Kick-off: control box for anodising rectifiers

Anodising shops that buy our rectifiers have to walk to the rectifier to set a run. They need a touchscreen control box that stands on a bench near the line and runs the rectifier from there. The operator switches on, enters voltage, current and time, and starts. When the time is up the rectifier stops, and the box must call him by light and sound.

Targets:
- About 1,000 a year. Materials and bought parts at most US$170 a box.
- At most 330 mm wide, 210 mm high and 280 mm deep over controls and cable entries, cables aside. At most 4.5 kg.
- Our software runs on one 7 inch operator panel: bezel 200.3 x 146.3 mm, cut-out 192 x 138 mm, case 26.6 mm deep behind the front face, ports facing down, 24 V, 11 W, RS-485.
- The rectifier's remote port has seven wires: start contact (two), two 0 to 10 V set points, two 0 to 10 V readings, common. No current may pass from it to earth through the box.
- Mains is 220 V, 50 Hz, from an earthed 3-pin outlet. A main switch on the front breaks both conductors.
- The box stands loose. Working the main switch with 20 N must not lift a foot, and pressing the screen with 10 N must not push the box back.
- The hall reaches 40 °C and is damp, with acid mist; the box stands clear of the bath. IP20. Drips from wet gloves on the top must not reach mains parts. Air inside stays below 55 °C.
- Exposed metal: at most 0.1 ohm to the incoming earth.

We build rectifiers, with a small sheet metal shop and an electronics bench. There is money for one small dedicated tool, no more. One fitter completes each box, and should do most of the wiring seated, with open access.

**Design reasoning**

The box is light, stands loose, and has a switch that somebody works by hand. That hand, the operator panel and the acid mist settle most of the design, so I start with the front.

**A front that fits beside the screen**

The bezel is 146.3 mm high. With the switch and alarm under it, a 48 mm switch plate and 15 mm feet already make 209 mm, without any border, against a limit of 210 mm. So they go in a column to the left. The front becomes 288 x 170 mm, or 185 mm high on its feet. The screen sits 25.5 mm right of centre, which leaves 69 mm for the column.

The screen's ports face down, 59 mm below the middle, and the floor's upper face is at 83.8 mm. That leaves 24.8 mm for a plug. A straight DE-9 hood doesn't fit, so I specify a right-angle one 22 mm high. It clears the floor by 2.8 mm.

For the alarm I take a standard 22 mm device that flashes and sounds in one, with a legend holder trapped under its head. Drips can run down the front to the switch below, so a rubber ring on each side of the holder seals the alarm's hole.

For the main switch, the cost aim favours a two-pole miniature breaker, but its handle is pulled up, and that lifts a foot. I take a two-pole rotary switch for a 22 mm hole, with a gasket under its plate. Its handle turns 90 degrees and points to 0 or I. The cord feeds the switch first, and a 2 A fuse comes after it. A fuse ahead of the switch would stay live until the plug is pulled, and changing it with the switch off could give a shock. The leads up to the switch are as thick as the cord's cores.

**Staying on its feet**

A breaker's handle would stand 22 mm ahead of the panel's face at mid-swing, and raising it would try to tip the box over its rear feet. I set these 16 mm from the back, so the soles end 196 mm behind the face in a body 200 mm deep. With a breaker and 1.5 mm sheet the box would weigh 4.9 kg (48 N), over the limit. Even then the left front foot would carry about 14 N and lose 0.88 N for each newton of pull, so it would come free at about 16 N. Sheet of 1.2 mm would meet the mass limit by estimate, but both front feet would then lift at 41 x 105 / 218 = 19.7 N, still short of 20 N.

A rotary switch is turned between finger and thumb, which push in opposite directions and so don't lift the box. That frees me to use 1.2 mm sheet throughout, which saves 0.7 kg. The box weighs about 4.1 kg (40 N), and I estimate its centre of mass at 93 mm behind the face. The rear feet carry least, about 8.5 N each. A push of 20 N at each end of the 34 mm handle makes 0.68 Nm. Over feet 236 mm apart, that takes 0.68 / 0.236 / 2 = 1.4 N off each foot on one side, so all four stay down.

The body stays 200 mm deep for the sake of the leads. Screen, supply and gland leave them 75 mm in all, and a 160 mm body would leave 35 mm.

**A shell that opens for wiring**

A moulded case needs a large tool, and the brief pays for one small one. A welded steel box needs grinding, and the fitter would wire it through a hole. I choose three pieces of 1.2 mm DC01 steel, laser cut, bent where needed, and powder coated against the mist.

The tray is floor and rear wall in one, with 18 mm laps and a 20 mm front lip. The hood is roof and sides in one, so the roof itself has no seam. The front panel is flat and screws to both. With the hood off, the box is open from the top and both sides.

The hood runs outside the tray's laps with 0.4 mm of room on each side for the coats and the scatter of the bends. Clinch nuts give threads in thin sheet. Where a screw pattern lies across bends, the clearance holes are wide: 5.5 mm for M4 and 6.5 mm for M5. The hood's two front tabs are bent first. The punch for its sides must then end behind them, so each corner has a relief that stays open for 3.6 mm behind the panel. A 3 mm sponge strip, squeezed by 0.9 mm, closes the rest of the joint between roof and panel.

I leave out vents, since they would let the mist in. The box turns 16 W into heat and has 0.28 m² of surface. At about 5.5 W/m²K that gives 16 / (0.28 x 5.5) = 10 K.

**Mounting the switch**

The switch's plate has a threaded barrel that goes through the panel, with a ring nut behind. A key on the barrel sits in a notch of the hole, so the switch can't turn with its handle. The contact block clips onto the barrel from behind.

A breaker would need a rail on spacers and welded studs, and a moulded surround to close the gap round its nose. This switch needs none of them, so the box has no tool of its own.

**Inside**

The supply, terminals and controller board sit on a galvanised plate, 250 x 110 mm, which is filled on the bench and then lowered onto four standoffs. The supply gives 30 W and runs at about half load. An end stop 8.5 mm wide on each side keeps air around it. The supply's front is 40 mm behind the screen's case, which leaves room for the leads.

The board is ours: an RS-485 slave with the port's set points, readings and start contact, and a relay for the alarm. A strip without copper parts the earthed 24 V side from the rectifier's side. Only an isolated converter, photocouplers and the alarm relay bridge it, so bath current finds no way to earth. Etching, placing and reflow suit the electronics bench; lacquer keeps off the damp. The model has only the bare board so far; the strip and the parts are still to be drawn.

The cord's earth core goes to a stud on the rear wall. Links run from there to the rail, and on to studs on panel and hood.

**Order of assembly**

Nuts, standoffs and studs go into tray, hood and panel before these are coated. The tray gets its feet, gland, socket and cord. The plate is filled on the bench and screwed down. The panel gets the screen, the alarm and the switch's plate. The contact block gets its four wires while its screws are free, then clips on. The panel is set on the tray with two screws, and the box is wired and tested open. The hood is earthed, lowered, and held by eight screws.

**Check against the brief**

- Size: met. 296 mm wide over the side screws, 185 mm high, and 252 mm deep from the switch's handle to the gland, against 330, 210 and 280 mm.
- Mass: 4.1 kg by estimate against 4.5 kg, too close to call met until a complete box, leads included, is weighed. Sheet of 1.5 mm would make it 4.8 kg.
- 20 N on the switch: met when finger and thumb turn it, since that takes 1.4 N off feet that carry at least 8.5 N. One finger alone, pushing an end of the handle up, would free the left front foot at about 15 N, so worked that way it misses the 20 N. Before release the switch must change to one that is pressed, such as a sealed two-pole rocker: 20 N towards the panel takes about 5 N off each front foot, which carries about 11 N.
- 10 N on the screen: tipping is met, since 10 N at 143 mm makes 1.4 Nm against 40 x 103 = 4.1 Nm. Sliding is to be tested; the soft PVC feet need a friction of at least 10 / 40 = 0.25, and more when the finger is near the screen's right edge.
- Operator panel: met, with the standard cut-out of 192 x 138 mm.
- Remote port: all seven wires have their places on the board; the circuit, its isolation, and the timed stop and alarm are to be tested.
- Switching both conductors: met by the two-pole rotary switch.
- IP20: met. The largest openings, the bend reliefs at the corners, are about 4 mm, and a 12.5 mm ball must not pass.
- Drips: to be tested. The hood's front corners are unsealed, but lie 22 mm to the side of the nearest mains terminal. Drips that run down the front meet the alarm's rubber rings and the gasket under the switch's plate.
- Air inside: about 50 °C in a 40 °C hall by estimate; to be tested.
- Damp and acid mist: not shown. Coat, lacquer and the lack of vents help, but the reliefs stay open; a finished box has to be tried in the mist before release.
- Earth, 0.1 ohm: to be tested on every box.
- Cost: not costed. Catalogue units and folded sheet serve it. The rotary switch is dearer than a breaker and has to be costed with the rest.
- Tooling and labour: no tool of its own, and bench wiring on an open box.

design.py (build123d, millimetres) builds the pieces and their assembly, and ends with product, the parts list, where each made piece names the folder of its shop programs. Its other words: bodies: what moves as one, the first standing still; joins: how the copies of a body hold; joints: a tree, each at 0 in the pose drawn; holds_by: the pair that keeps a setting, or hand, or load; stops: copies that meet at the end of a range; cables: drawn only; order: each copy with the way it comes from, and how far; show: about six seconds of the product at work; yearly: how many are made in a year; spec: the ratings, loads, sizes and flows of such a product. Part 1 of 2:

FILE: design.py
"""Touchscreen control box for an anodising rectifier."""
from math import tan, radians

from build123d import *

# Places are x and z from the middle of the front panel, and y back from its face.

# Enclosure
WIDTH, HEIGHT, SHEET, PANEL_CORNER = 288, 170, 1.2, 1  # one thickness for all sheet pieces
DEPTH = 200
TAB_W, TAB_H, LIP, LAP, LAP_HOLE = 18, 15, 20, 18, 11  # the hood's front tabs, the tray's front lip and its laps
LIP_NOTCH, NOTCHED = 197, 7.5  # it clears the screen's case, and leaves so much of the lip
RELIEF, RELIEF_W, SEAM, LAP_PLAY = 3 * SHEET, 1.5, 0.5, 0.4  # bend reliefs, the gap between laps, and room in the hood for two coats and the bends' scatter
TRAY_SIDE, FLOOR_Z, WALL_Y = WIDTH / 2 - SHEET - LAP_PLAY, SHEET - HEIGHT / 2, DEPTH - SHEET
PANEL_SCREWS = [(x, z) for z in (72.5, -72.5) for x in (-133.5, 133.5)]
HOOD_SCREWS = [(35, LAP_HOLE - HEIGHT / 2), (DEPTH - 35, LAP_HOLE - HEIGHT / 2), (DEPTH - LAP_HOLE, 65)]  # y and z in each side
STRIP_W, STRIP_T, STRIP_PROUD = 3, 3, 0.9  # sponge under the roof's front edge, which the panel squeezes
CLEAR, WASHER_T = 4.5, {4: 0.8, 5: 1}  # M4 screw holes, and washers by thread
WIDE = {4: 5.5, 5: 6.5}  # screw holes whose pattern lies across bends
CLINCH_HOLE, STANDOFF_D, STANDOFF_HOLE, STANDOFF_L = {4: 5.4, 5: 6.4}, 7.1, 7.14, 10  # self-clinching nuts and M4 standoffs

# Feet
FOOT_D, FOOT_SOLE, FOOT_H, FOOT_INSET = 30, 24, 15, 26
FOOT_WEB, FOOT_BORE, FOOT_BUSH, REAR_INSET = 4, 10.5, 6.5, 16
FEET = [(side * (WIDTH / 2 - FOOT_INSET), y) for y in (FOOT_INSET, DEPTH - REAR_INSET) for side in (-1, 1)]
MID = FOOT_H + HEIGHT / 2

# Touchscreen
SCREEN_X = 25.5
BEZEL_W, BEZEL_H, BEZEL_PROUD, BEZEL_R, BEZEL_RIM = 200.3, 146.3, 7.4, 4, 1.8
DISPLAY_W, DISPLAY_H, DISPLAY_DROP, GLASS_T = 155, 87, 1, 1
CUTOUT_W, CUTOUT_H, CUTOUT_R = 192, 138, 2  # the standard cut-out of a 7 inch operator panel
CASE_W, CASE_H, CASE_RIM, CASE_DEEP = 189.6, 135.6, 15, 26.6
GASKET_T, GASKET_GAP = 2, 1.5  # closed-cell sponge, free and squeezed
CLAMP_OFF, CLAMP_UP, CLAMP_SCREW = 5, 8, 16  # screw from the case, hook from the panel
CLAMPS = [(x, CASE_H / 2 + CLAMP_OFF, 0) for x in (-60, 60)] + [(s * (CASE_W / 2 + CLAMP_OFF), -45, -s * 90) for s in (-1, 1)]
PORT_Y, PORT_Z, POWER_X, SERIAL_X = 18, -59, 64, 37  # the ports face down
POWER_H, SERIAL_H = 16, 22  # the plugs below them; a straight DE-9 hood has no room over the floor
POWER_SHELL, SERIAL_SHELL, SHELL_L, SHELL_T, GRIP = 14, 17, 6, 8, 0.05  # the plugs hold by friction

# Buzzer and legend
BUZZER_X, BUZZER_Z, LENS_D, LENS_TOP, COLLAR_TOP = -109.5, 54.5, 29.5, 16.7, 6.7
BUZZER_HOLE, BARREL_D, BARREL_L, BUZZER_L = 22.5, 22, 22, 40  # standard 22 mm pilot device
LENS_WALL, RUBBER_T, RUBBER_GAP = 1.2, 1, 0.85  # the rubber seals of alarm and switch, free and squeezed
HOLDER_W, HOLDER_DROP, HOLDER_T = 30.5, 30.5, 2.5
COLLAR_BACK = HOLDER_T + 2 * RUBBER_GAP  # the holder lies between two seals
LEGEND_W, LEGEND_H, LEGEND_T, LEGEND_DROP = 23.5, 11, 0.5, 23

# Main switch
SWITCH_X, SWITCH_Z, SWITCH_PLATE, SWITCH_T, SWING = -108.5, -14, 48, 6, 90
SWITCH_Y, SPIGOT_D, SPIGOT_L = 11, 16, 6  # the contact block clips on behind the ring nut
SWITCH_W, SWITCH_H, SWITCH_DEEP, SWITCH_WAY = 36, 44, 34, 18
KEY_W, KEY_UP = 2.8, 12.6  # a key in the panel's hole keeps the switch from turning
HUB_R, TRACK_R, TRACK_DEEP = 5, 10, 4
KNOB_R, HANDLE_W, HANDLE_L, HANDLE_TOP = 18, 10, 34, 20

# Mounting plate and controller board, over the floor
PLATE_W, PLATE_D, PLATE_Y = 250, 110, 112
PLATE_Z = STANDOFF_L + SHEET - HEIGHT / 2
PLATE_SCREWS = [(x, y) for x in (-118, 118) for y in (-44, 44)]
BOARD_W, BOARD_D, BOARD_T, BOARD_R, BOARD_X = 100, 84, 1.6, 2, 64
BOARD_Z = PLATE_Z - SHEET + STANDOFF_L
BOARD_SCREWS = [(x, y) for x in (-44, 44) for y in (-36, 36)]
BOARD_PITCH = 5.08  # screw terminals
BOARD_TERMINALS = {"J1": (-30, -35, 2), "J2": (-1.5, -35, 3), "J3": (30, -35, 2), "J4": (8, 35, 7)}  # middle and ways

# Rails and what they carry: mains to the left of the supply and behind it, 24 V in front and to the right
RAIL_W, RAIL_H, RAIL_HAT, RAIL_T, RAIL_PITCH = 35, 7.5, 27, 1, 25  # EN 60715 top-hat rail
LONG_RAIL, LONG_RAIL_X = 110, -43
LONG_RAIL_SCREWS = [LONG_RAIL_X + side * 1.5 * RAIL_PITCH for side in (-1, 1)]
STOP_W, WAY_W, FUSE_W, SUPPLY_W = 8.5, 6.2, 8.2, 35  # a low end stop on each side leaves the supply its air
WAY_H, FUSE_H, SUPPLY_H, ENTRY, ENTRY_DEEP, SUPPLY_WAY = 42.5, 72.5, 90, 18, 6, 7  # wires enter 18 off the rail
ROW = dict(first=STOP_W, PE=WAY_W, PE2=WAY_W, N=WAY_W, L=WAY_W, fuse=FUSE_W, left=STOP_W, supply=SUPPLY_W, right=STOP_W, zero=WAY_W, last=STOP_W)
ROW_X = {name: LONG_RAIL_X - sum(ROW.values()) / 2 + sum(list(ROW.values())[:i]) + w / 2 for i, (name, w) in enumerate(ROW.items())}
ROW_Z = PLATE_Z + RAIL_H

# Cable entries, earth studs and ties
GLAND_X, SOCKET_X, EARTH_X, REAR_Z = -66, 72, -109, ROW_Z + ENTRY
ENTRY_HOLE, SOCKET_FLATS = 16.4, 15  # M16 entries; two flats keep the socket from turning
PANEL_EARTH_X, PANEL_EARTH_Z, HOOD_EARTH_Y, HOOD_EARTH_Z = -83, 56, 110, 40
STUD_FLANGE, LUG_T, LUG_L, TOOTHED_T, NUT_H = 0.8, 0.8, 15, 0.5, 3.2
EARTH_SEAT, EARTH_TIER = STUD_FLANGE + WASHER_T[4], LUG_T + TOOTHED_T + NUT_H
SOCKET_PINS = sorted([Vector(), *(at.position for at in PolarLocations(4, 6))], key=lambda at: -at.X)
PLUG_Y, PLUG_T = DEPTH + 90, 30
TIE_UP, FLOOR_TIE_X, FLOOR_TIE_Y, SCREEN_TIE_X, SCREEN_TIE_Z = 8.5, 15, 46, 59.5, 40

UP = (Align.CENTER, Align.CENTER, Align.MIN)
DOWN = (Align.CENTER, Align.CENTER, Align.MAX)
X, Y, Z = Vector(1, 0, 0), Vector(0, 1, 0), Vector(0, 0, 1)


def fold(corner, u, leg_u, v, leg_v, length, t):
    """Two legs of sheet along u and v from an outside corner, with a bend of inside radius t, centred on the corner."""
    with BuildPart(mode=Mode.PRIVATE) as p:
        with BuildSketch(Plane(corner, x_dir=u, z_dir=u.cross(v))) as s:
            Polygon((0, 0), (leg_u, 0), (leg_u, t), (t, t), (t, leg_v), (0, leg_v), align=None)
            fillet(s.vertices().sort_by_distance((0, 0))[0], 2 * t)
            fillet(s.vertices().sort_by_distance((t, t))[0], t)
        extrude(amount=length / 2, both=True)
    return p.part


def make_front_panel():
    with BuildPart() as p:
        with BuildSketch():
            RectangleRounded(WIDTH, HEIGHT, PANEL_CORNER)
            with Locations((SCREEN_X, 0)):
                RectangleRounded(CUTOUT_W, CUTOUT_H, CUTOUT_R, mode=Mode.SUBTRACT)
            with Locations((BUZZER_X, BUZZER_Z), (SWITCH_X, SWITCH_Z)):
                Circle(BUZZER_HOLE / 2, mode=Mode.SUBTRACT)
            with Locations((SWITCH_X, SWITCH_Z)):  # notch for the switch's key
                Rectangle(KEY_W + 0.4, KEY_UP + 0.4, align=(Align.CENTER, Align.MIN), mode=Mode.SUBTRACT)
            with Locations(PANEL_SCREWS):
                Circle(WIDE[5] / 2, mode=Mode.SUBTRACT)
        extrude(amount=-SHEET)
    return p.part


def make_tray():
    """Floor and rear wall, with laps for the hood and a front lip that carries the panel."""
    floor, top, wide = -HEIGHT / 2, HEIGHT / 2 - SHEET, 2 * (TRAY_SIDE - RELIEF)
    long, high = DEPTH - RELIEF - SHEET - LAP, top - floor - 2 * RELIEF
    with BuildPart() as p:
        add(fold((0, SHEET, floor), Y, LAP, Z, LIP, 2 * TRAY_SIDE, SHEET))
        add(fold((0, DEPTH, floor), -Y, long + RELIEF, Z, high + RELIEF, wide, SHEET))
        add(fold((0, DEPTH, top), -Y, LAP, -Z, LAP, wide, SHEET))
        add(fold((TRAY_SIDE, DEPTH - RELIEF - long / 2, floor), -X, LAP, Z, LAP, long, SHEET))
        add(fold((TRAY_SIDE, DEPTH, (top + floor) / 2), -X, LAP, -Y, LAP, high, SHEET))
        with BuildSketch(Plane.YZ.offset(TRAY_SIDE)):
            with Locations((DEPTH, floor)):
                Rectangle(4 * LAP, SEAM, rotation=-45)  # mitre between the laps
            with Locations(HOOD_SCREWS):
                Circle(CLINCH_HOLE[4] / 2)
        extrude(amount=-SHEET, mode=Mode.SUBTRACT)
        split(bisect_by=Plane.YZ)
        mirror(about=Plane.YZ)
        with BuildSketch(Plane.XZ):
            with Locations((SCREEN_X, floor + LIP)):
                RectangleRounded(LIP_NOTCH, 2 * (LIP - NOTCHED), 2)
            with Locations(PANEL_SCREWS[2:]):
                Circle(CLINCH_HOLE[5] / 2)
        extrude(amount=-2 * SHEET, mode=Mode.SUBTRACT)
        with BuildSketch(Plane.XY.offset(floor)):
            with Locations((0, SHEET + LAP - RELIEF_W / 2)), GridLocations(2 * TRAY_SIDE, 0, 2, 1):
                SlotOverall(2 * RELIEF, RELIEF_W)
            with Locations(FEET):
                Circle(CLINCH_HOLE[4] / 2)
            with Locations((0, PLATE_Y)), Locations(PLATE_SCREWS):
                Circle(STANDOFF_HOLE / 2)
        extrude(amount=SHEET, mode=Mode.SUBTRACT)
        with BuildSketch(Plane.XZ.offset(-DEPTH)):
            with Locations((SOCKET_X, REAR_Z)):
                Circle(ENTRY_HOLE / 2)
                Rectangle(SOCKET_FLATS + 0.4, 2 * ENTRY_HOLE, mode=Mode.INTERSECT)
            with Locations((GLAND_X, REAR_Z)):
                Circle(ENTRY_HOLE / 2)
        extrude(amount=SHEET, mode=Mode.SUBTRACT)
    return p.part


def make_hood():
    """Roof and sides in one; a tab at each top corner takes a panel screw."""
    x, z = PANEL_SCREWS[1]
    with BuildPart() as p:
        add(fold((WIDTH / 2, (SHEET + DEPTH) / 2, HEIGHT / 2), -X, WIDTH / 2, -Z, HEIGHT, DEPTH - SHEET, SHEET))
        with BuildSketch(Plane.YZ.offset(WIDTH / 2)):
            with Locations((SHEET, z)):
                Rectangle(RELIEF + SHEET, TAB_H)
                with Locations((0, -(TAB_H + RELIEF_W) / 2)):
                    SlotOverall(2 * RELIEF, RELIEF_W)
            with Locations(HOOD_SCREWS):
                Circle(WIDE[4] / 2)
        extrude(amount=-SHEET, mode=Mode.SUBTRACT)
        with Locations((WIDTH / 2, SHEET, z + TAB_H / 2)):  # corner relief: the roof's bend, and so its punch, ends behind the tab
            Box(4 * SHEET, 2 * RELIEF, TAB_H, align=UP, mode=Mode.SUBTRACT)
        add(fold((WIDTH / 2, SHEET, z), -X, TAB_W, Y, LAP, TAB_H, SHEET))
        with BuildSketch(Plane.XZ):
            with Locations((x, z)):
                Circle(CLINCH_HOLE[5] / 2)
        extrude(amount=-2 * SHEET, mode=Mode.SUBTRACT)
        mirror(about=Plane.YZ)
    return p.part


def make_mounting_plate():
    with BuildPart() as p:
        with BuildSketch():
            RectangleRounded(PLATE_W, PLATE_D, 3)
            with Locations(PLATE_SCREWS):
                Circle(CLEAR / 2, mode=Mode.SUBTRACT)
            with Locations([(x, 0) for x in LONG_RAIL_SCREWS]):
                Circle(CLINCH_HOLE[4] / 2, mode=Mode.SUBTRACT)
            with Locations((BOARD_X, 0)), Locations(BOARD_SCREWS):
                Circle(STANDOFF_HOLE / 2, mode=Mode.SUBTRACT)
        extrude(amount=-SHEET)
    return p.part


def make_controller_board():
    with BuildPart() as p:
        with BuildSketch():
            RectangleRounded(BOARD_W, BOARD_D, BOARD_R)
            with Locations(BOARD_SCREWS):
                Circle(CLEAR / 2, mode=Mode.SUBTRACT)
        extrude(amount=BOARD_T)
    return p.part


# Bought units: z = 0 is the face that they stand on, or the rail's lips. What lies behind the panel has catalogue sizes
def make_foot():
    """A cone with a recess for its screw, which is tightened on a steel bush."""
    bush, bore = FOOT_BUSH / 2, FOOT_BORE / 2
    with BuildPart() as p:
        with BuildSketch(Plane.XZ) as s:
            Polygon((bush, 0), (bush, -FOOT_WEB), (bore, -FOOT_WEB), (bore + 0.3, -FOOT_H), (FOOT_SOLE / 2, -FOOT_H), (FOOT_D / 2, 0), align=None)
            fillet(s.vertices().group_by(Axis.Y)[0].sort_by(Axis.X)[-1], 2)
        revolve(axis=Axis.Z)
    return p.part


def make_legend_holder():
    with BuildPart() as p:
        with BuildSketch() as s:
            Circle(HOLDER_W / 2)
            Rectangle(HOLDER_W, HOLDER_DROP, align=(Align.CENTER, Align.MAX))
            fillet(s.vertices().group_by(Axis.Y)[0], 1)
        extrude(amount=HOLDER_T, taper=2)
        Hole(BUZZER_HOLE / 2)
        with BuildSketch(Plane.XY.offset(HOLDER_T)):
            with Locations((0, -LEGEND_DROP)):
                RectangleRounded(LEGEND_W + 0.5, LEGEND_H + 0.5, 0.7)
        extrude(amount=-LEGEND_T, mode=Mode.SUBTRACT)
    return p.part


def make_legend_plate():
    with BuildPart() as p:
        with BuildSketch():
            RectangleRounded(LEGEND_W, LEGEND_H, 0.5)
        extrude(amount=LEGEND_T)
    return p.part


def make_screen():
    with BuildPart() as p:
        with BuildSketch(Plane.XY.offset(GASKET_GAP)):
            RectangleRounded(BEZEL_W, BEZEL_H, BEZEL_R)
        extrude(amount=BEZEL_PROUD - GASKET_GAP)
        fillet(p.edges().group_by(Axis.Z)[-1], 1.2)
        with BuildSketch(Plane.XY.offset(BEZEL_PROUD)):
            RectangleRounded(BEZEL_W - 2 * BEZEL_RIM, BEZEL_H - 2 * BEZEL_RIM, BEZEL_R - BEZEL_RIM)
        extrude(amount=-GLASS_T - 0.2, mode=Mode.SUBTRACT)
        with BuildSketch(Plane.XY.offset(GASKET_GAP)):
            RectangleRounded(CASE_W, CASE_H, 2)
        extrude(amount=-CASE_RIM - GASKET_GAP)
        with BuildSketch(Plane.XY.offset(-CASE_RIM)) as hump:
            with Locations((0, -CASE_H / 2)):
                Trapezoid(CASE_W - 14, CASE_H - 15, 82, align=(Align.CENTER, Align.MIN))
            fillet(hump.vertices().group_by(Axis.Y)[-1], 12)
        extrude(amount=CASE_RIM - CASE_DEEP)
        with Locations((0, PORT_Z, -CASE_DEEP)):  # port recess
            Box(CASE_W - 30, 20, 2 * (CASE_DEEP - PORT_Y), align=(Align.CENTER, Align.MAX, Align.MIN), mode=Mode.SUBTRACT)
        with Locations((0, 28, -CASE_DEEP)), GridLocations(8, 7, 13, 3):  # vents
            Cylinder(1.5, 2, align=UP, mode=Mode.SUBTRACT)
        for x, z, turn in CLAMPS:
            add(Location((x, z, -SHEET), (0, 0, turn)) * make_screen_clamp(), mode=Mode.SUBTRACT)
        for x, shell in ((POWER_X, POWER_SHELL), (SERIAL_X, SERIAL_SHELL)):
            with Locations((x, PORT_Z, -PORT_Y)):
                Box(shell - GRIP, SHELL_L, SHELL_T - GRIP, align=(Align.CENTER, Align.MIN, Align.CENTER), mode=Mode.SUBTRACT)
    return p.part


def make_screen_overlay():
    with BuildPart() as p:
        with BuildSketch():
            RectangleRounded(BEZEL_W - 2 * BEZEL_RIM - 0.4, BEZEL_H - 2 * BEZEL_RIM - 0.4, BEZEL_R - BEZEL_RIM)
            with Locations((0, -DISPLAY_DROP)):
                Rectangle(DISPLAY_W, DISPLAY_H, mode=Mode.SUBTRACT)
        extrude(amount=GLASS_T)
    return p.part


def make_display():
    with BuildPart() as p:
        Box(DISPLAY_W, DISPLAY_H, GLASS_T - 0.2, align=UP)
    return p.part


def make_screen_gasket():
    with BuildPart() as p:
        with BuildSketch():
            RectangleRounded(BEZEL_W - 1, BEZEL_H - 1, BEZEL_R)
            RectangleRounded(CASE_W, CASE_H, 2, mode=Mode.SUBTRACT)
        extrude(amount=GASKET_T)
    return p.part


def make_screen_clamp():
    """A tapped block whose hook lies in a slot of the screen's case; z = 0 is the tip of its screw."""
    with BuildPart(mode=Mode.PRIVATE) as p:
        with Locations((0, -0.5, -CLAMP_UP)):
            Box(12, 2 * CLAMP_OFF - 1, 5, align=DOWN)
            Box(8, CLAMP_OFF + 3, 1.5, align=(Align.CENTER, Align.MAX, Align.MAX))
        Hole(2, CLAMP_SCREW)
    return p.part


def screen_plug(width, high, shell):
    """An angled plug: the shell points up, the lead leaves to the rear."""
    with BuildPart(mode=Mode.PRIVATE) as p:
        Box(width, high, 15, align=(Align.CENTER, Align.MAX, Align.CENTER))
        fillet(p.edges().filter_by(Axis.Z), 1.5)
        Box(shell, SHELL_L, SHELL_T, align=(Align.CENTER, Align.MIN, Align.CENTER))
    return p.part


def make_power_plug():
    return screen_plug(16, POWER_H, POWER_SHELL)


def make_serial_plug():
    return screen_plug(31, SERIAL_H, SERIAL_SHELL)  # DE-9


def make_buzzer():
    with BuildPart() as p:
        with Locations((0, 0, COLLAR_BACK)):
            Cylinder(LENS_D / 2, COLLAR_TOP - COLLAR_BACK, align=UP)
            Cylinder(BARREL_D / 2, COLLAR_BACK + BARREL_L, align=DOWN)
        Cylinder(BARREL_D / 2 - 1.5, BUZZER_L, align=DOWN)
        with Locations((0, 0, -BUZZER_L)), GridLocations(10, 0, 2, 1):
            Box(4, 4, ENTRY_DEEP, align=UP, mode=Mode.SUBTRACT)
    return p.part


def make_buzzer_lens():
    """A cap with a sound hole, and six notches in its rim."""
    high = LENS_TOP - COLLAR_TOP
    with BuildPart() as p:
        Cylinder(LENS_D / 2, high, align=UP)
        fillet(p.edges().sort_by(Axis.Z)[-1], 1.5)
        Cylinder(LENS_D / 2 - LENS_WALL, high - LENS_WALL, align=UP, mode=Mode.SUBTRACT)
        Hole(1.3, high)
        with Locations((0, 0, high)):
            Cylinder(2.3, 0.4, align=DOWN, mode=Mode.SUBTRACT)
            with PolarLocations(LENS_D / 2, 6, start_angle=40):
                Box(4, 1.4, 0.7, align=DOWN, mode=Mode.SUBTRACT)
    return p.part


def rail_device(width, *steps):
    """A body of (height, depth) steps, with the hook and latch that grip the rail's lips."""
    with BuildPart(mode=Mode.PRIVATE) as p:
        with BuildSketch(Plane.YZ):
            for high, deep in steps:
                Rectangle(high, deep, align=(Align.CENTER, Align.MIN))
            Rectangle(steps[0][0], 5, align=(Align.CENTER, Align.MAX))
            Rectangle(RAIL_W, RAIL_T, align=(Align.CENTER, Align.MAX), mode=Mode.SUBTRACT)
            Rectangle(RAIL_W - 3, 5, align=(Align.CENTER, Align.MAX), mode=Mode.SUBTRACT)
        extrude(amount=width / 2, both=True)
    return p.part


def screw_ways(pitch, ways, high, face):
    """Wire entries above and below, each with the well of its clamp screw."""
    with BuildPart(mode=Mode.PRIVATE) as p:
        with Locations((0, 0, ENTRY)), GridLocations(pitch, high - ENTRY_DEEP, ways, 2):
            Box(4, ENTRY_DEEP, 5)
        with Locations((0, 0, face)), GridLocations(pitch, high - 2 * ENTRY_DEEP, ways, 2):
            Cylinder(2, 5, align=DOWN)
    return p.part

def make_switch_front():
    """A plate with a keyed barrel; the ends of the track in its face stop the handle's lug."""
    top, reach = RUBBER_GAP + SWITCH_T, 2 * TRACK_R * tan(radians(SWING / 2 + 10))
    with BuildPart() as p:
        with BuildSketch(Plane.XY.offset(RUBBER_GAP)):
            RectangleRounded(SWITCH_PLATE, SWITCH_PLATE, 3)
        extrude(amount=SWITCH_T)
        with Locations((0, 0, RUBBER_GAP)):
            Cylinder(BARREL_D / 2, RUBBER_GAP + SWITCH_Y, align=DOWN)
        Cylinder(SPIGOT_D / 2, SWITCH_Y + SPIGOT_L, align=DOWN)
        Box(KEY_W, KEY_UP, 1, align=(Align.CENTER, Align.MIN, Align.MAX))
        with BuildSketch(Plane.XY.offset(top)):
            Polygon((0, 0), (-2 * TRACK_R, reach), (-2 * TRACK_R, -reach), align=None)
            Circle(TRACK_R, mode=Mode.INTERSECT)
            Circle(HUB_R + 0.2)
        extrude(amount=-TRACK_DEEP, mode=Mode.SUBTRACT)
        with BuildSketch(Plane.XY.offset(top)):  # the marks I and 0
            with Locations((18.5, 18.5)):
                Rectangle(1, 4)
            with Locations((-18.5, 18.5)):
                Circle(2)
                Circle(1.2, mode=Mode.SUBTRACT)
        extrude(amount=-0.3, mode=Mode.SUBTRACT)
    return p.part


def make_switch_handle():
    """A disc with a grip that points up at mid-swing; z = 0 is the face of the switch's plate."""
    reach = 9 * tan(radians(10))
    with BuildPart() as p:
        with Locations((0, 0, 0.3)):
            Cylinder(KNOB_R, 4, align=UP)
        with BuildSketch(Plane.XY.offset(0.2 - TRACK_DEEP)):  # hub and lug
            Circle(HUB_R)
            Polygon((0, 0), (-9, reach), (-9, -reach), align=None)
        extrude(amount=TRACK_DEEP + 1)
        with BuildSketch(Plane.XY.offset(4)):
            RectangleRounded(HANDLE_W, HANDLE_L, 3)
        extrude(amount=HANDLE_TOP - 4)
        with Locations((0, HANDLE_L / 2 - 5, HANDLE_TOP)):  # pointer
            Box(1.5, 8, 0.8, align=DOWN, mode=Mode.SUBTRACT)
    return p.part

def make_switch_block():
    """The contacts, with two ways above and two below; z = 0 is the face that meets the barrel."""
    with BuildPart() as p:
        Box(SWITCH_W, SWITCH_H, SWITCH_DEEP, align=UP)
        Cylinder((SPIGOT_D - GRIP) / 2, SPIGOT_L + 0.5, align=UP, mode=Mode.SUBTRACT)
        add(screw_ways(SWITCH_WAY, 2, SWITCH_H, SWITCH_DEEP), mode=Mode.SUBTRACT)
    return p.part


def make_rail(length):
    with BuildPart() as p:
        with BuildSketch(Plane.YZ):
            Rectangle(RAIL_HAT, RAIL_H, align=(Align.CENTER, Align.MIN))
            with Locations((0, RAIL_H)):
                Rectangle(RAIL_W, RAIL_T, align=(Align.CENTER, Align.MAX))
                Rectangle(RAIL_HAT - 2 * RAIL_T, RAIL_H - RAIL_T, align=(Align.CENTER, Align.MAX), mode=Mode.SUBTRACT)
        extrude(amount=length / 2, both=True)
        with BuildSketch():
            with GridLocations(RAIL_PITCH, 0, round(length / RAIL_PITCH), 1):
                SlotOverall(15, 5.2)
        extrude(amount=RAIL_T, mode=Mode.SUBTRACT)
    return p.part


def make_terminal(width, high, deep):
    with BuildPart() as p:
        add(rail_device(width, (high, deep - 8), (high - 20, deep)))
        add(screw_ways(0, 1, high, deep - 8), mode=Mode.SUBTRACT)
    return p.part


def make_supply():
    with BuildPart() as p:
        add(rail_device(SUPPLY_W, (SUPPLY_H, 30), (45, 50)))
        add(screw_ways(SUPPLY_WAY, 4, SUPPLY_H, 30), mode=Mode.SUBTRACT)
    return p.part


def make_mains_plug():
    """Two flat pins set at a slant and an earth pin, to GB 1002; the cord enters at the origin."""
    with BuildPart() as p:
        with BuildSketch():
            RectangleRounded(12, 12, 4)
        with BuildSketch(Plane.XY.offset(20)):
            RectangleRounded(34, PLUG_T, 8)
        loft()
        extrude(p.faces().sort_by(Axis.Z)[-1], 12)
        with BuildSketch(Plane.XY.offset(32)):
            with PolarLocations(7.9, 2, start_angle=30, angular_range=240):
                Rectangle(1.5, 6.3)
            with Locations((0, -10.3)):
                Rectangle(1.5, 6.3)
        extrude(amount=18)
        extrude(p.faces().group_by(Axis.Z)[-1].sort_by(Axis.Y)[0], 3)  # the earth pin makes first
    return p.part


# Standard parts
def make_screw(d, length):
    """ISO 7045 pan head with a cross recess."""
    head, high = {4: (8, 3.1), 5: (9.5, 3.7)}[d]
    with BuildPart() as p:
        with BuildSketch(Plane.XZ):
            with BuildLine():
                Polyline((0, high), (0, -length), (0.38 * d, -length), (d / 2, 0.12 * d - length), (d / 2, 0), (head / 2, 0), (head / 2, 0.4 * high))
                RadiusArc((head / 2, 0.4 * high), (0.3 * head, high), -0.4 * head)
                Line((0.3 * head, high), (0, high))
            make_face()
        revolve(axis=Axis.Z)
        with BuildSketch(Plane.XY.offset(high)):
            Rectangle(d, 0.22 * d)
            Rectangle(0.22 * d, d)
        extrude(amount=-0.6 * high, mode=Mode.SUBTRACT)
    return p.part


def make_ring(bore, outside, high):
    with BuildPart() as p:
        Cylinder(outside / 2, high, align=UP)
        Hole(bore / 2)
    return p.part


def make_nut(d, flats, high):
    with BuildPart() as p:
        with BuildSketch():
            RegularPolygon(flats / 2, 6, major_radius=False)
            Circle(d / 2, mode=Mode.SUBTRACT)
        extrude(amount=high)
    return p.part


def make_clinch_nut(d, outside):
    with BuildPart() as p:
        Cylinder(outside / 2, 2, align=UP)
        Cylinder(CLINCH_HOLE[d] / 2, 0.9, align=DOWN)
        Hole(d / 2)
    return p.part


def make_weld_stud():
    with BuildPart() as p:
        Cylinder(2.75, STUD_FLANGE, align=UP)
        Cylinder(2, 12, align=UP)
    return p.part


def make_lug():
    with BuildPart() as p:
        with BuildSketch():
            Circle(4)
            Rectangle(LUG_L, 3.5, align=(Align.MIN, Align.CENTER))
            Circle(2.15, mode=Mode.SUBTRACT)
        extrude(amount=LUG_T)
        with BuildSketch(Plane.YZ.offset(LUG_L)):
            with Locations((0, 2)):
                Circle(2)
        extrude(amount=-7)
    return p.part


def make_tie():
    """A self-adhesive mount with its cable tie."""
    with BuildPart() as p:
        Box(19, 19, 3.5, align=UP)
        with BuildSketch(Plane.XZ):
            with Locations((0, TIE_UP)):
                SlotOverall(12, 6.5, rotation=90)
                SlotOverall(10, 4.5, rotation=90, mode=Mode.SUBTRACT)
        extrude(amount=1.8, both=True)
    return p.part


def make_gland():
    with BuildPart() as p:
        Cylinder(10.6, 25, align=UP)
        fillet(p.edges().sort_by(Axis.Z)[-1], 3)
        Cylinder(11, 5.5, align=UP, mode=Mode.SUBTRACT)
        Cylinder(7.6, 5.5, align=UP)
        add(make_nut(7, 19, 3.5))
        Cylinder(8, 8, align=DOWN)
        Hole(3.5)
    return p.part


def make_socket():
    """A seven-pin circular socket with two flats on its threaded shell, and solder pins."""
    with BuildPart() as p:
        Cylinder(8, 8, align=DOWN)
        Box(SOCKET_FLATS, 20, 20, mode=Mode.INTERSECT)
        Cylinder(9.5, 2, align=UP)
        Cylinder(8, 8, align=UP)
        with Locations((0, 0, 8)):
            Cylinder(6.5, 7, align=DOWN, mode=Mode.SUBTRACT)
        with Locations([pin - 3 * Z for pin in SOCKET_PINS]):
            Cylinder(0.8, 18)
    return p.part


def front(x, y, z, turn=0):
    """A place whose z axis points at the operator."""
    return Pos(x, y, MID + z) * Rot(90, 0, 0) * Rot(0, 0, turn)


def rear(x, y, z, turn=0):
    """A place whose z axis points to the rear."""
    return Pos(x, y, MID + z) * Rot(-90, 0, 0) * Rot(0, 0, turn)


def flat(x, y, z, turn=0):
    """A place whose z axis points up."""
    return Pos(x, y, MID + z) * Rot(0, 0, turn)


def outward(side, x, y, z):
    """A place on the left (-1) or right (1) whose z axis points out of the box."""
    return Pos(side * x, y, MID + z) * Rot(0, side * 90, 0)


SWITCH_REAR, GLASS_Y = SWITCH_Y + SWITCH_DEEP, GLASS_T + 0.2 - BEZEL_PROUD
PIVOT = (SWITCH_X, -RUBBER_GAP - SWITCH_T, SWITCH_Z)

if __name__ == "__main__":
    foot, bush, tie, ring_nut, seal = make_foot(), make_ring(4.3, FOOT_BUSH, FOOT_WEB), make_tie(), make_ring(BARREL_D, 28, 7), make_ring(BARREL_D, 28, RUBBER_T)
    m5, m4, m4_long, jack = make_screw(5, 8), make_screw(4, 8), make_screw(4, 10), make_screw(4, CLAMP_SCREW)
    washer5, washer4, toothed, nut = make_ring(5.3, 10, WASHER_T[5]), make_ring(4.3, 9, WASHER_T[4]), make_ring(4.3, 8, TOOTHED_T), make_nut(4, 7, NUT_H)
    clinch5, clinch4, stud, lug, clamp = make_clinch_nut(5, 8.7), make_clinch_nut(4, 7.9), make_weld_stud(), make_lug(), make_screen_clamp()
    standoff, terminal, end_stop = make_ring(4, STANDOFF_D, STANDOFF_L), make_terminal(WAY_W, WAY_H, 34.5), rail_device(STOP_W, (46, 14), (20, 22))
    flip = Rot(180, 0, 0)
    row = {name: flat(x, PLATE_Y, ROW_Z) for name, x in ROW_X.items()}
    clamps = [front(SCREEN_X + x, SHEET, z, turn) for x, z, turn in CLAMPS]
    under_feet = [Pos(x, y, FOOT_H - FOOT_WEB) * flip for x, y in FEET]
    on_hood = [outward(side, WIDTH / 2, y, z) for side in (-1, 1) for y, z in HOOD_SCREWS]
    studs = [front(EARTH_X, WALL_Y, REAR_Z), rear(PANEL_EARTH_X, SHEET, PANEL_EARTH_Z), outward(-1, WIDTH / 2 - SHEET, HOOD_EARTH_Y, HOOD_EARTH_Z) * flip]
    lugs = [at * Location((0, 0, EARTH_SEAT + tier * EARTH_TIER), (0, 0, turn)) for at, turns in zip(studs, ((90, 0), (90, 90), (180,)))
            for tier, turn in enumerate(turns)]
    ties = [flat(SWITCH_X, PLATE_Y, PLATE_Z), flat(FLOOR_TIE_X, FLOOR_TIE_Y, FLOOR_Z, 90), rear(SWITCH_X, SWITCH_REAR, SWITCH_Z),
            *[rear(SCREEN_X + side * SCREEN_TIE_X, CASE_DEEP, SCREEN_TIE_Z, 90) for side in (-1, 1)]]
    assembly = Compound(children=[
        flat(0, 0, 0) * make_tray(),  # Tray-1
        flat(0, 0, 0) * make_hood(),  # Hood-1
        front(0, 0, 0) * make_front_panel(),  # Front panel-1
        flat(0, SHEET - STRIP_PROUD + STRIP_W / 2, HEIGHT / 2 - SHEET) * Box(WIDTH - 4 * SHEET, STRIP_W, STRIP_T, align=DOWN),  # Drip strip-1
        *[rear(x, 2 * SHEET, z) * clinch5 for x, z in PANEL_SCREWS],  # Panel nut
        *[front(x, 0, z) * washer5 for x, z in PANEL_SCREWS],  # Panel washer
        *[front(x, -WASHER_T[5], z) * m5 for x, z in PANEL_SCREWS],  # Panel screw
        *[Pos(x, y, FOOT_H) * foot for x, y in FEET],  # Foot
        *[at * flip * bush for at in under_feet],  # Foot bush
        *[flat(x, y, FLOOR_Z) * clinch4 for x, y in FEET],  # Clinch nut
        *[at * Pos(0, 0, -2 * SHEET - LAP_PLAY) * flip * clinch4 for at in on_hood],  # Clinch nut
        *[flat(x, PLATE_Y, PLATE_Z - SHEET) * flip * clinch4 for x in LONG_RAIL_SCREWS],  # Clinch nut
        *[at * washer4 for at in under_feet + on_hood],  # Washer
        *[at * Pos(0, 0, WASHER_T[4]) * m4_long for at in under_feet],  # Foot screw
        *[at * Pos(0, 0, WASHER_T[4]) * m4 for at in on_hood],  # Screw
        *[flat(x, PLATE_Y, PLATE_Z + RAIL_T) * m4 for x in LONG_RAIL_SCREWS],  # Screw
        *[flat(x, PLATE_Y + y, PLATE_Z) * m4 for x, y in PLATE_SCREWS],  # Screw
        front(SCREEN_X, 0, 0) * make_screen(),  # Touchscreen-1
        front(SCREEN_X, GLASS_Y, 0) * make_screen_overlay(),  # Screen overlay-1
        front(SCREEN_X, GLASS_Y, -DISPLAY_DROP) * make_display(),  # Display-1
        front(SCREEN_X, 0, 0) * make_screen_gasket(),  # Screen gasket-1
        *[at * clamp for at in clamps],  # Screen clamp
        *[at * Pos(0, 0, -CLAMP_SCREW) * flip * jack for at in clamps],  # Clamp screw
        front(SCREEN_X + POWER_X, PORT_Y, PORT_Z) * make_power_plug(),  # Power plug-1
        front(SCREEN_X + SERIAL_X, PORT_Y, PORT_Z) * make_serial_plug(),  # Serial plug-1
        *[front(BUZZER_X, -out, BUZZER_Z) * seal for out in (0, RUBBER_GAP + HOLDER_T)],  # Alarm seal
        front(BUZZER_X, -RUBBER_GAP, BUZZER_Z) * make_legend_holder(),  # Legend holder-1
        front(BUZZER_X, LEGEND_T - HOLDER_T - RUBBER_GAP, BUZZER_Z - LEGEND_DROP) * make_legend_plate(),  # Legend plate-1
        front(BUZZER_X, 0, BUZZER_Z) * make_buzzer(),  # Buzzer-1
        front(BUZZER_X, -COLLAR_TOP, BUZZER_Z) * make_buzzer_lens(),  # Alarm lamp lens-1
        front(BUZZER_X, -COLLAR_TOP, BUZZER_Z) * make_ring(4, LENS_D - 2 * LENS_WALL - 0.4, LENS_TOP - COLLAR_TOP - 2 * LENS_WALL),  # Alarm LED-1
        *[rear(x, SHEET, z) * ring_nut for x, z in ((BUZZER_X, BUZZER_Z), (SWITCH_X, SWITCH_Z))],  # Ring nut
        front(SWITCH_X, 0, SWITCH_Z) * make_ring(2 * KEY_UP + 0.4, 36, RUBBER_T),  # Switch seal-1
        front(SWITCH_X, 0, SWITCH_Z) * make_switch_front(),  # Switch front-1
        front(*PIVOT) * Rot(0, 0, SWING / 2) * make_switch_handle(),  # Switch handle-1
        rear(SWITCH_X, SWITCH_Y, SWITCH_Z) * make_switch_block(),  # Switch block-1
        *[flat(x, PLATE_Y + y, -HEIGHT / 2) * standoff for x, y in PLATE_SCREWS],  # Plate standoff
        flat(0, PLATE_Y, PLATE_Z) * make_mounting_plate(),  # Mounting plate-1
        flat(LONG_RAIL_X, PLATE_Y, PLATE_Z) * make_rail(LONG_RAIL),  # Long rail-1
        *[row[name] * end_stop for name in ("first", "left", "right", "last")],  # End stop
        *[row[name] * terminal for name in ("PE", "PE2", "zero")],  # Earth terminal
        *[row[name] * terminal for name in ("N", "L")],  # Terminal
        row["fuse"] * make_terminal(FUSE_W, FUSE_H, 49),  # Fuse terminal-1
        row["supply"] * make_supply(),  # Power supply-1
        *[flat(BOARD_X + x, PLATE_Y + y, PLATE_Z - SHEET) * standoff for x, y in BOARD_SCREWS],  # Board standoff
        flat(BOARD_X, PLATE_Y, BOARD_Z) * make_controller_board(),  # Controller board-1
        *[flat(BOARD_X + x, PLATE_Y + y, BOARD_Z + BOARD_T) * m4 for x, y in BOARD_SCREWS],  # Board screw
        *[at * stud for at in studs],  # Earth stud
        *[at * Pos(0, 0, STUD_FLANGE) * washer4 for at in studs],  # Washer
        *[at * lug for at in lugs],  # Earth lug
        *[at * Pos(0, 0, LUG_T) * toothed for at in lugs],  # Toothed washer
        *[at * Pos(0, 0, LUG_T + TOOTHED_T) * nut for at in lugs],  # Earth nut
        rear(GLAND_X, DEPTH, REAR_Z) * make_gland(),  # Cable gland-1
        front(GLAND_X, WALL_Y, REAR_Z) * make_nut(16, 22, 5),  # Gland nut-1
        rear(SOCKET_X, DEPTH, REAR_Z) * make_socket(),  # Signal socket-1
        front(SOCKET_X, WALL_Y, REAR_Z) * make_ring(16.2, 21, TOOTHED_T),  # Socket washer-1
        front(SOCKET_X, WALL_Y - TOOTHED_T, REAR_Z) * make_nut(16, 19, 3),  # Socket nut-1
        *[at * tie for at in ties],  # Cable tie
        rear(GLAND_X, PLUG_Y, PLUG_T / 2 - MID) * make_mains_plug(),  # Mains plug-1
    ])


def wire(d, colour, *corners):
    """A lead along straight legs, rounded at each corner."""
    points = [Vector(c) + MID * Z for c in corners]
    through = []
    for a, b in zip(points, points[1:]):
        way = (b - a).normalized()
        trim = way * min(2.5 * d, 0.45 * (b - a).length)
        through += [["box", list(at), list(way)] for at in (a if a is points[0] else a + trim, b if b is points[-1] else b - trim)]
    return {"d": d, "finish": colour + " plastic", "through": through}


def entry(name, side, out, dx=0, dz=0):
    """The rear (1) or front (-1) entry of a device on the long rail, and the corner at depth out where its wire turns."""
    x, long = ROW_X[name] + dx * SUPPLY_WAY, {"fuse": FUSE_H, "supply": SUPPLY_H}.get(name, WAY_H)
    return [(x, y, ROW_Z + ENTRY + dz) for y in (PLATE_Y + side * (long / 2 - ENTRY_DEEP), out)]


def pole(n, side, out):
    """The same at the top (1) or bottom (-1) of the switch's left (-1) or right (1) pole."""
    return [(SWITCH_X + n * SWITCH_WAY / 2, SWITCH_Y + ENTRY, z) for z in (SWITCH_Z + side * (SWITCH_H / 2 - ENTRY_DEEP), out)]


def pin(name, n, out):
    """The same for way n of a terminal on the board, whose mouths face the nearest edge."""
    x, y, ways = BOARD_TERMINALS[name]
    x += BOARD_X + (n - (ways + 1) / 2) * BOARD_PITCH * (-1 if y > 0 else 1)
    return [(x, at, BOARD_Z + BOARD_T + 3) for at in (PLATE_Y + y, out)]


def link(d, colour, start, end, *legs):
    """A wire between two entries; each leg is an axis and the place that the wire runs to along it."""
    corners = list(start)
    for axis, to in [*legs, ("y", end[-1][1]), ("x", end[-1][0]), ("z", end[-1][2])]:
        corners.append(tuple(to if a == axis else c for a, c in zip("xyz", corners[-1])))
    corners += end[::-1]
    return wire(d, colour, *[c for c, before in zip(corners, [None] + corners) if c != before])


BROWN, BLUE, GREEN, RED, BLACK, WHITE = "#6b3d1e", "#2a62c8", "#7fb52a", "red", "black", "white"
LUG_UP, PLUG_BACK, SCREEN_TIE_Y = EARTH_SEAT + 2, PORT_Y + 7.5, CASE_DEEP + TIE_UP
CORD_END, BUZZER_END = (GLAND_X, WALL_Y - 18, REAR_Z), (BUZZER_X, BUZZER_L + 14, BUZZER_Z)
SERIAL_END, ALARM_END = [(BOARD_X + BOARD_TERMINALS[name][0], 58, BOARD_Z + BOARD_T + 3) for name in ("J2", "J3")]
WALL_LUGS = [[(EARTH_X, WALL_Y - LUG_UP, REAR_Z + z) for z in (LUG_L, 30)], [(x, WALL_Y - LUG_UP - EARTH_TIER, REAR_Z) for x in (EARTH_X + LUG_L, ROW_X["PE"])]]
PANEL_LUGS = [[(PANEL_EARTH_X, SHEET + LUG_UP + tier * EARTH_TIER, z) for z in (PANEL_EARTH_Z - LUG_L, out)] for tier, out in enumerate((26, 33))]

HOOD_LUG = [(SHEET + LUG_UP - WIDTH / 2, HOOD_EARTH_Y, z) for z in (HOOD_EARTH_Z - LUG_L, 0)]
SCREEN_PLUS, SCREEN_MINUS, SCREEN_EARTH = [  # seen from the rear, the screen's power ways read FG, -, +
    [(SCREEN_X + POWER_X + n * BOARD_PITCH, y, PORT_Z - POWER_H / 2) for y in (PLUG_BACK, FLOOR_TIE_Y + dy)] for n, dy in ((-1, -1.1), (0, 1.1), (1, -1.1))]
CABLES = [  # all is wired with the panel in place and the hood off, so only the hood's earth lead has slack
    # cord and its cores: live and neutral go to terminals that feed the switch, and the earth core is the longest
    wire(7, BLACK, (GLAND_X, PLUG_Y, PLUG_T / 2 - MID), (GLAND_X, PLUG_Y - 12, PLUG_T / 2 - MID), (GLAND_X, DEPTH + 45, REAR_Z), CORD_END),
    wire(2.4, BROWN, CORD_END, *entry("L", 1, 165)[::-1]),
    wire(2.4, BLUE, CORD_END, *entry("N", 1, 165)[::-1]),
    link(2.4, GREEN, [CORD_END, (GLAND_X, CORD_END[1] - 8, REAR_Z + 8)], WALL_LUGS[0], ("z", REAR_Z + 30), ("x", EARTH_X)),
    # earth links: wall to rail, rail to panel, rail to hood, panel to screen, and 0 V to the rail
    link(2.4, GREEN, WALL_LUGS[1], entry("PE", 1, 150)),
    wire(2.4, GREEN, *PANEL_LUGS[0], (PANEL_EARTH_X, 82, 26), *entry("PE", -1, 82)[::-1]),
    link(2.4, GREEN, entry("PE2", 1, 145), HOOD_LUG, ("z", 60), ("y", 170), ("x", HOOD_LUG[0][0]), ("z", 0)),
    link(2, GREEN, PANEL_LUGS[1], SCREEN_EARTH, ("y", SCREEN_TIE_Y - 2.5), ("x", -55), ("z", SCREEN_TIE_Z), ("x", 102), ("z", -50)),
    link(2, GREEN, entry("supply", -1, 62, dx=1.5, dz=1.1), entry("zero", -1, 62, dz=1.1)),
    # mains, tied at the left: terminals to switch, then live through the fuse to the supply, and neutral straight to it
    *[link(2.4, colour, entry(name, -1, SWITCH_REAR + TIE_UP + n * 1.3), pole(n, 1, 26), ("x", SWITCH_X), ("z", 26), ("x", SWITCH_X + n * SWITCH_WAY / 2))
      for colour, name, n in ((BROWN, "L", -1), (BLUE, "N", 1))],
    link(2.4, BROWN, pole(-1, -1, PLATE_Z + TIE_UP + 4), entry("fuse", -1, 60)),
    link(2.4, BROWN, entry("fuse", 1, 164), entry("supply", 1, 164, dx=-1.5)),
    link(2.4, BLUE, pole(1, -1, PLATE_Z + TIE_UP), entry("supply", 1, 168, dx=-0.5), ("y", 48), ("x", SWITCH_X)),
    # 24 V to board and screen; from the left, the supply's ways are +, +, -, -
    link(2, RED, entry("supply", -1, 55, dx=-0.5, dz=1.1), pin("J1", 1, 55)),
    link(2, BLACK, entry("supply", -1, 58, dx=1.5, dz=-1.1), pin("J1", 2, 58)),
    *[link(2, colour, entry("supply", -1, way[-1][1], dx=dx, dz=-1.1), way, ("z", FLOOR_Z + TIE_UP - 2))
      for colour, dx, way in ((RED, -1.5, SCREEN_PLUS), (BLACK, 0.5, SCREEN_MINUS))],
    # sheathed leads to the screen's RS-485 port and, tied along the screen's back, to the buzzer
    *[wire(1.2, colour, *pin("J2", n, 68), SERIAL_END) for n, colour in ((1, WHITE), (2, BLUE), (3, BLACK))],
    wire(4, "grey", SERIAL_END, *[(SCREEN_X + SERIAL_X, y, z) for y, z in ((50, SERIAL_END[2]), (36, PORT_Z - SERIAL_H / 2), (PLUG_BACK, PORT_Z - SERIAL_H / 2))]),

    *[wire(1.5, colour, *pin("J3", n, 68), ALARM_END) for n, colour in ((1, RED), (2, BLACK))],
    link(4, "grey", [ALARM_END, (ALARM_END[0], 52, ALARM_END[2])], [BUZZER_END, (BUZZER_X, BUZZER_END[1] + 8, BUZZER_Z)],
         ("z", SCREEN_TIE_Z), ("y", SCREEN_TIE_Y + 1.5), ("x", -55), ("z", BUZZER_Z), ("x", -80)),
    *[wire(1.5, colour, BUZZER_END, *[(BUZZER_X + x, y, BUZZER_Z) for y in (BUZZER_L + 5, BUZZER_L - ENTRY_DEEP)]) for colour, x in ((RED, -5), (BLACK, 5))],
    # signals to the socket
    *[wire(1.5, colour, *pin("J4", n + 1, 158), *[(SOCKET_X + at.X, y, REAR_Z - at.Y) for y in (DEPTH - 20, DEPTH - 12)])
      for n, (at, colour) in enumerate(zip(SOCKET_PINS, ("grey", "purple", "orange", "yellow", BLACK, RED, WHITE)))],
]


def copies(name, *numbers):
    return [f"{name}-{n}" for n in numbers or (1, 2, 3, 4)]


def put(names, way, travel=30):
    return {"put": [names] if isinstance(names, str) else names, "from": list(way), "travel": travel}


def earthing(n, way):
    return [put(f"{name}-{n}", way) for name in ("Earth lug", "Toothed washer", "Earth nut")]


def thread(male, d, pitch, start, end):
    return {"threads": [{"male": male, "d": d, "pitch": pitch, "from": [0, 0, start], "to": [0, 0, end]}]}


GREY = "#d0d0d2 paint"
SCREEN = "7 inch touchscreen operator panel 24 V 11 W with RS-485"
BUZZER = "22 mm flashing LED buzzer 24 V 0.5 W"
SWITCH = "two-pole rotary main switch 20 A 250 V for a 22 mm hole, front sealed to IP65"
FOOT = "screw-on equipment foot 30 x 15, soft PVC with a steel bush"
LEGEND = "legend holder for a 22 mm pilot device, with its label"
ON_RAIL = ["End stop-1", "Earth terminal-1", "Earth terminal-2", "Terminal-1", "Terminal-2", "Fuse terminal-1", "End stop-2", "Power supply-1", "End stop-3", "Earth terminal-3", "End stop-4"]

product = {
    "name": "Touchscreen control box for an anodising rectifier",
    "yearly": 1000,
    "pieces": {
        "Tray": {"folder": "tray", "material": "steel DC01", "finish": GREY},
        "Hood": {"folder": "hood", "material": "steel DC01", "finish": GREY},
        "Front panel": {"folder": "front_panel", "material": "steel DC01", "finish": GREY},
        "Mounting plate": {"folder": "mounting_plate", "material": "galvanised steel DX51D", "finish": "zinc steel"},
        "Controller board": {"folder": "controller_board", "material": "FR4", "finish": "green plastic"},
        "Drip strip": {"bought": "self-adhesive closed-cell EPDM sponge tape 3 x 3, 283 long", "material": "foam", "finish": "black rubber"},
        "Foot": {"bought": FOOT, "material": "PVC", "finish": "#4a7fa8 clear plastic"},
        "Foot bush": {"bought": FOOT, "material": "mild steel S235", "finish": "zinc steel"},
        "Legend holder": {"bought": LEGEND, "material": "ABS", "finish": "black plastic"},
        "Legend plate": {"bought": LEGEND, "material": "aluminium 5052-H32", "finish": "aluminium"},
        "Touchscreen": {"bought": SCREEN, "material": "PC-ABS V0", "finish": "#454852 plastic", "grams": 480},
        "Screen overlay": {"bought": SCREEN, "material": "PET", "finish": "#1c1c22 plastic", "grams": 20},
        "Display": {"bought": SCREEN, "material": "glass", "finish": "#5d5b69 plastic", "grams": 100},
        "Screen gasket": {"bought": "panel gasket supplied with the operator panel", "material": "foam", "finish": "black rubber"},
        "Screen clamp": {"bought": "mounting clip supplied with the operator panel", "material": "steel DC01", "finish": "zinc steel",
                         **thread(False, 4, 0.7, -CLAMP_UP, -CLAMP_UP - 5)},
        "Clamp screw": {"bought": "ISO7045 M4x16"},
        "Power plug": {"bought": "pluggable screw terminal, 3 ways, 5.08 mm", "material": "PA6 V0", "finish": "green plastic", "grams": 5},
        "Serial plug": {"bought": f"RS-485 lead with a low-profile right-angle moulded DE-9 plug, {SERIAL_H} high", "material": "ABS", "finish": "grey plastic", "grams": 12},
        "Buzzer": {"bought": BUZZER, "material": "PC V0", "finish": "black plastic", "grams": 18, **thread(True, BARREL_D, 1.5, 0, -BARREL_L)},
        "Alarm lamp lens": {"bought": BUZZER, "material": "PC", "finish": "#b00010 clear plastic", "grams": 3},
        "Alarm LED": {"bought": BUZZER, "material": "PC", "finish": "#a00c18 plastic", "grams": 3},
        "Alarm seal": {"bought": "rubber washer 22 x 28 x 1", "material": "rubber NBR", "finish": "black rubber"},  # one on each side of the legend holder
        "Ring nut": {"bought": "ring nut M22x1.5", "material": "PA6", "finish": "black plastic", **thread(False, BARREL_D, 1.5, 0, 7)},
        "Switch seal": {"bought": "gasket supplied with the main switch", "material": "rubber NBR", "finish": "black rubber"},
        "Switch front": {"bought": SWITCH, "material": "PA6-GF30 V0", "finish": "#ececee plastic", "grams": 30, **thread(True, BARREL_D, 1.5, -SHEET, -SWITCH_Y)},
        "Switch handle": {"bought": SWITCH, "material": "PA6-GF30 V0", "finish": "black plastic", "grams": 15},
        "Switch block": {"bought": SWITCH, "material": "PA6-GF30 V0", "finish": "dark grey plastic", "grams": 60},
        "Long rail": {"bought": f"top-hat rail EN 60715 35 x 7.5, {LONG_RAIL} long", "material": "steel DC01", "finish": "zinc steel"},
        "End stop": {"bought": "clip-on end stop for top-hat rail", "material": "PA6 V0", "finish": "grey plastic", "grams": 7},
        "Earth terminal": {"bought": "earth terminal block 2.5 mm2, clip-on", "material": "PA6 V0", "finish": "#9cc02c plastic", "grams": 20},
        "Terminal": {"bought": "terminal block 2.5 mm2, clip-on", "material": "PA6 V0", "finish": "grey plastic", "grams": 8},
        "Fuse terminal": {"bought": "fuse terminal block with 5 x 20 fuse T2A 250 V, clip-on", "material": "PA6 V0", "finish": "black plastic", "grams": 18},
        "Power supply": {"bought": "rail power supply 220 V AC to 24 V 30 W, class II", "material": "PC V0", "finish": "dark grey plastic", "grams": 130},
        "Cable gland": {"bought": "GLAND M16", "finish": "black plastic"},
        "Gland nut": {"bought": "gland lock nut M16x1.5", "material": "PA6", "finish": "black plastic", **thread(False, 16, 1.5, 0, 5)},
        "Signal socket": {"bought": "circular panel socket 16 mm, 7 pins", "material": "zinc", "finish": "nickel", "grams": 12, **thread(True, 16, 1, 0, -8)},
        "Socket washer": {"bought": "toothed washer supplied with the socket", "material": "spring steel", "finish": "zinc steel"},
        "Socket nut": {"bought": "panel nut M16x1", "material": "brass C360", "finish": "nickel", **thread(False, 16, 1, 0, 3)},
        "Mains plug": {"bought": "3-pin earthed mains plug 250 V 10 A on a 3-core cord", "material": "PVC", "finish": "black plastic", "grams": 40},
        "Cable tie": {"bought": "self-adhesive mount 19 x 19 with cable tie", "material": "PA6", "finish": "white plastic"},
        "Earth stud": {"bought": "weld stud ISO 13918 PT M4x12", "material": "mild steel S235", "finish": "copper", **thread(True, 4, 0.7, STUD_FLANGE, 12)},
        "Earth lug": {"bought": "crimp ring terminal M4", "material": "copper", "finish": "tin"},
        "Toothed washer": {"bought": "toothed lock washer DIN 6798 A4.3", "material": "spring steel", "finish": "zinc steel"},
        "Earth nut": {"bought": "ISO4032 M4"},
        "Panel screw": {"bought": "ISO7045 M5x8", "finish": "chrome"},
        "Panel washer": {"bought": "ISO7089 M5", "finish": "chrome"},
        "Panel nut": {"bought": "CLINCH M5"},
        "Clinch nut": {"bought": "CLINCH M4"},
        "Screw": {"bought": "ISO7045 M4x8"},
        "Foot screw": {"bought": "ISO7045 M4x10"},
        "Washer": {"bought": "ISO7089 M4"},
        "Board screw": {"bought": "ISO7045 M4x8"},
        "Plate standoff": {"bought": f"STANDOFF M4x{STANDOFF_L}"},
        "Board standoff": {"bought": f"STANDOFF M4x{STANDOFF_L}"},
    },
    "bodies": {"box": ["Tray-1"], "handle": ["Switch handle-1"]},
    "joins": [
        ["Earth stud-1", "Tray-1", "weld"], ["Earth stud-3", "Hood-1", "weld"],  # capacitor-discharge stud welds
        ["Earth stud-2", "Front panel-1", "weld"],
        # Self-clinching parts hold by sheet that flows into their groove and knurl, not by a tight fit
        *[[c, "Tray-1", "press"] for c in copies("Panel nut", 3, 4) + copies("Clinch nut", *range(1, 11)) + copies("Plate standoff")],
        *[[c, "Hood-1", "press"] for c in copies("Panel nut", 1, 2)],
        *[[c, "Mounting plate-1", "press"] for c in copies("Clinch nut", 11, 12) + copies("Board standoff")],
        *[[c, "Long rail-1", "clamp"] for c in copies("End stop") + copies("Earth terminal", 1, 2, 3)],
        *[[c, "Touchscreen-1", "glue"] for c in ("Screen overlay-1", "Display-1")],
        *[[c, "Touchscreen-1", "press"] for c in ("Power plug-1", "Serial plug-1")],  # held by contact springs, a latch and two lock screws
        ["Switch block-1", "Switch front-1", "press"],  # clips onto the barrel
        # Self-adhesive backs
        ["Legend plate-1", "Legend holder-1", "glue"], ["Drip strip-1", "Hood-1", "glue"],
        *[[f"Cable tie-{n}", on, "glue"] for n, on in enumerate(("Mounting plate-1", "Tray-1", "Switch block-1", "Touchscreen-1", "Touchscreen-1"), 1)],
    ],
    "joints": [{"name": "switch", "type": "hinge", "on": "box", "moves": "handle", "at": list(Vector(PIVOT) + MID * Z), "axis": [0, 1, 0],
                "range": [0, SWING], "holds_by": ["Switch handle-1", "Switch front-1"]}],  # inside the unit, a detent holds it on and off
    "stops": [{"joint": "switch", "at": at, "between": ["Switch handle-1", "Switch front-1"]} for at in (0, SWING)],
    "cables": CABLES,
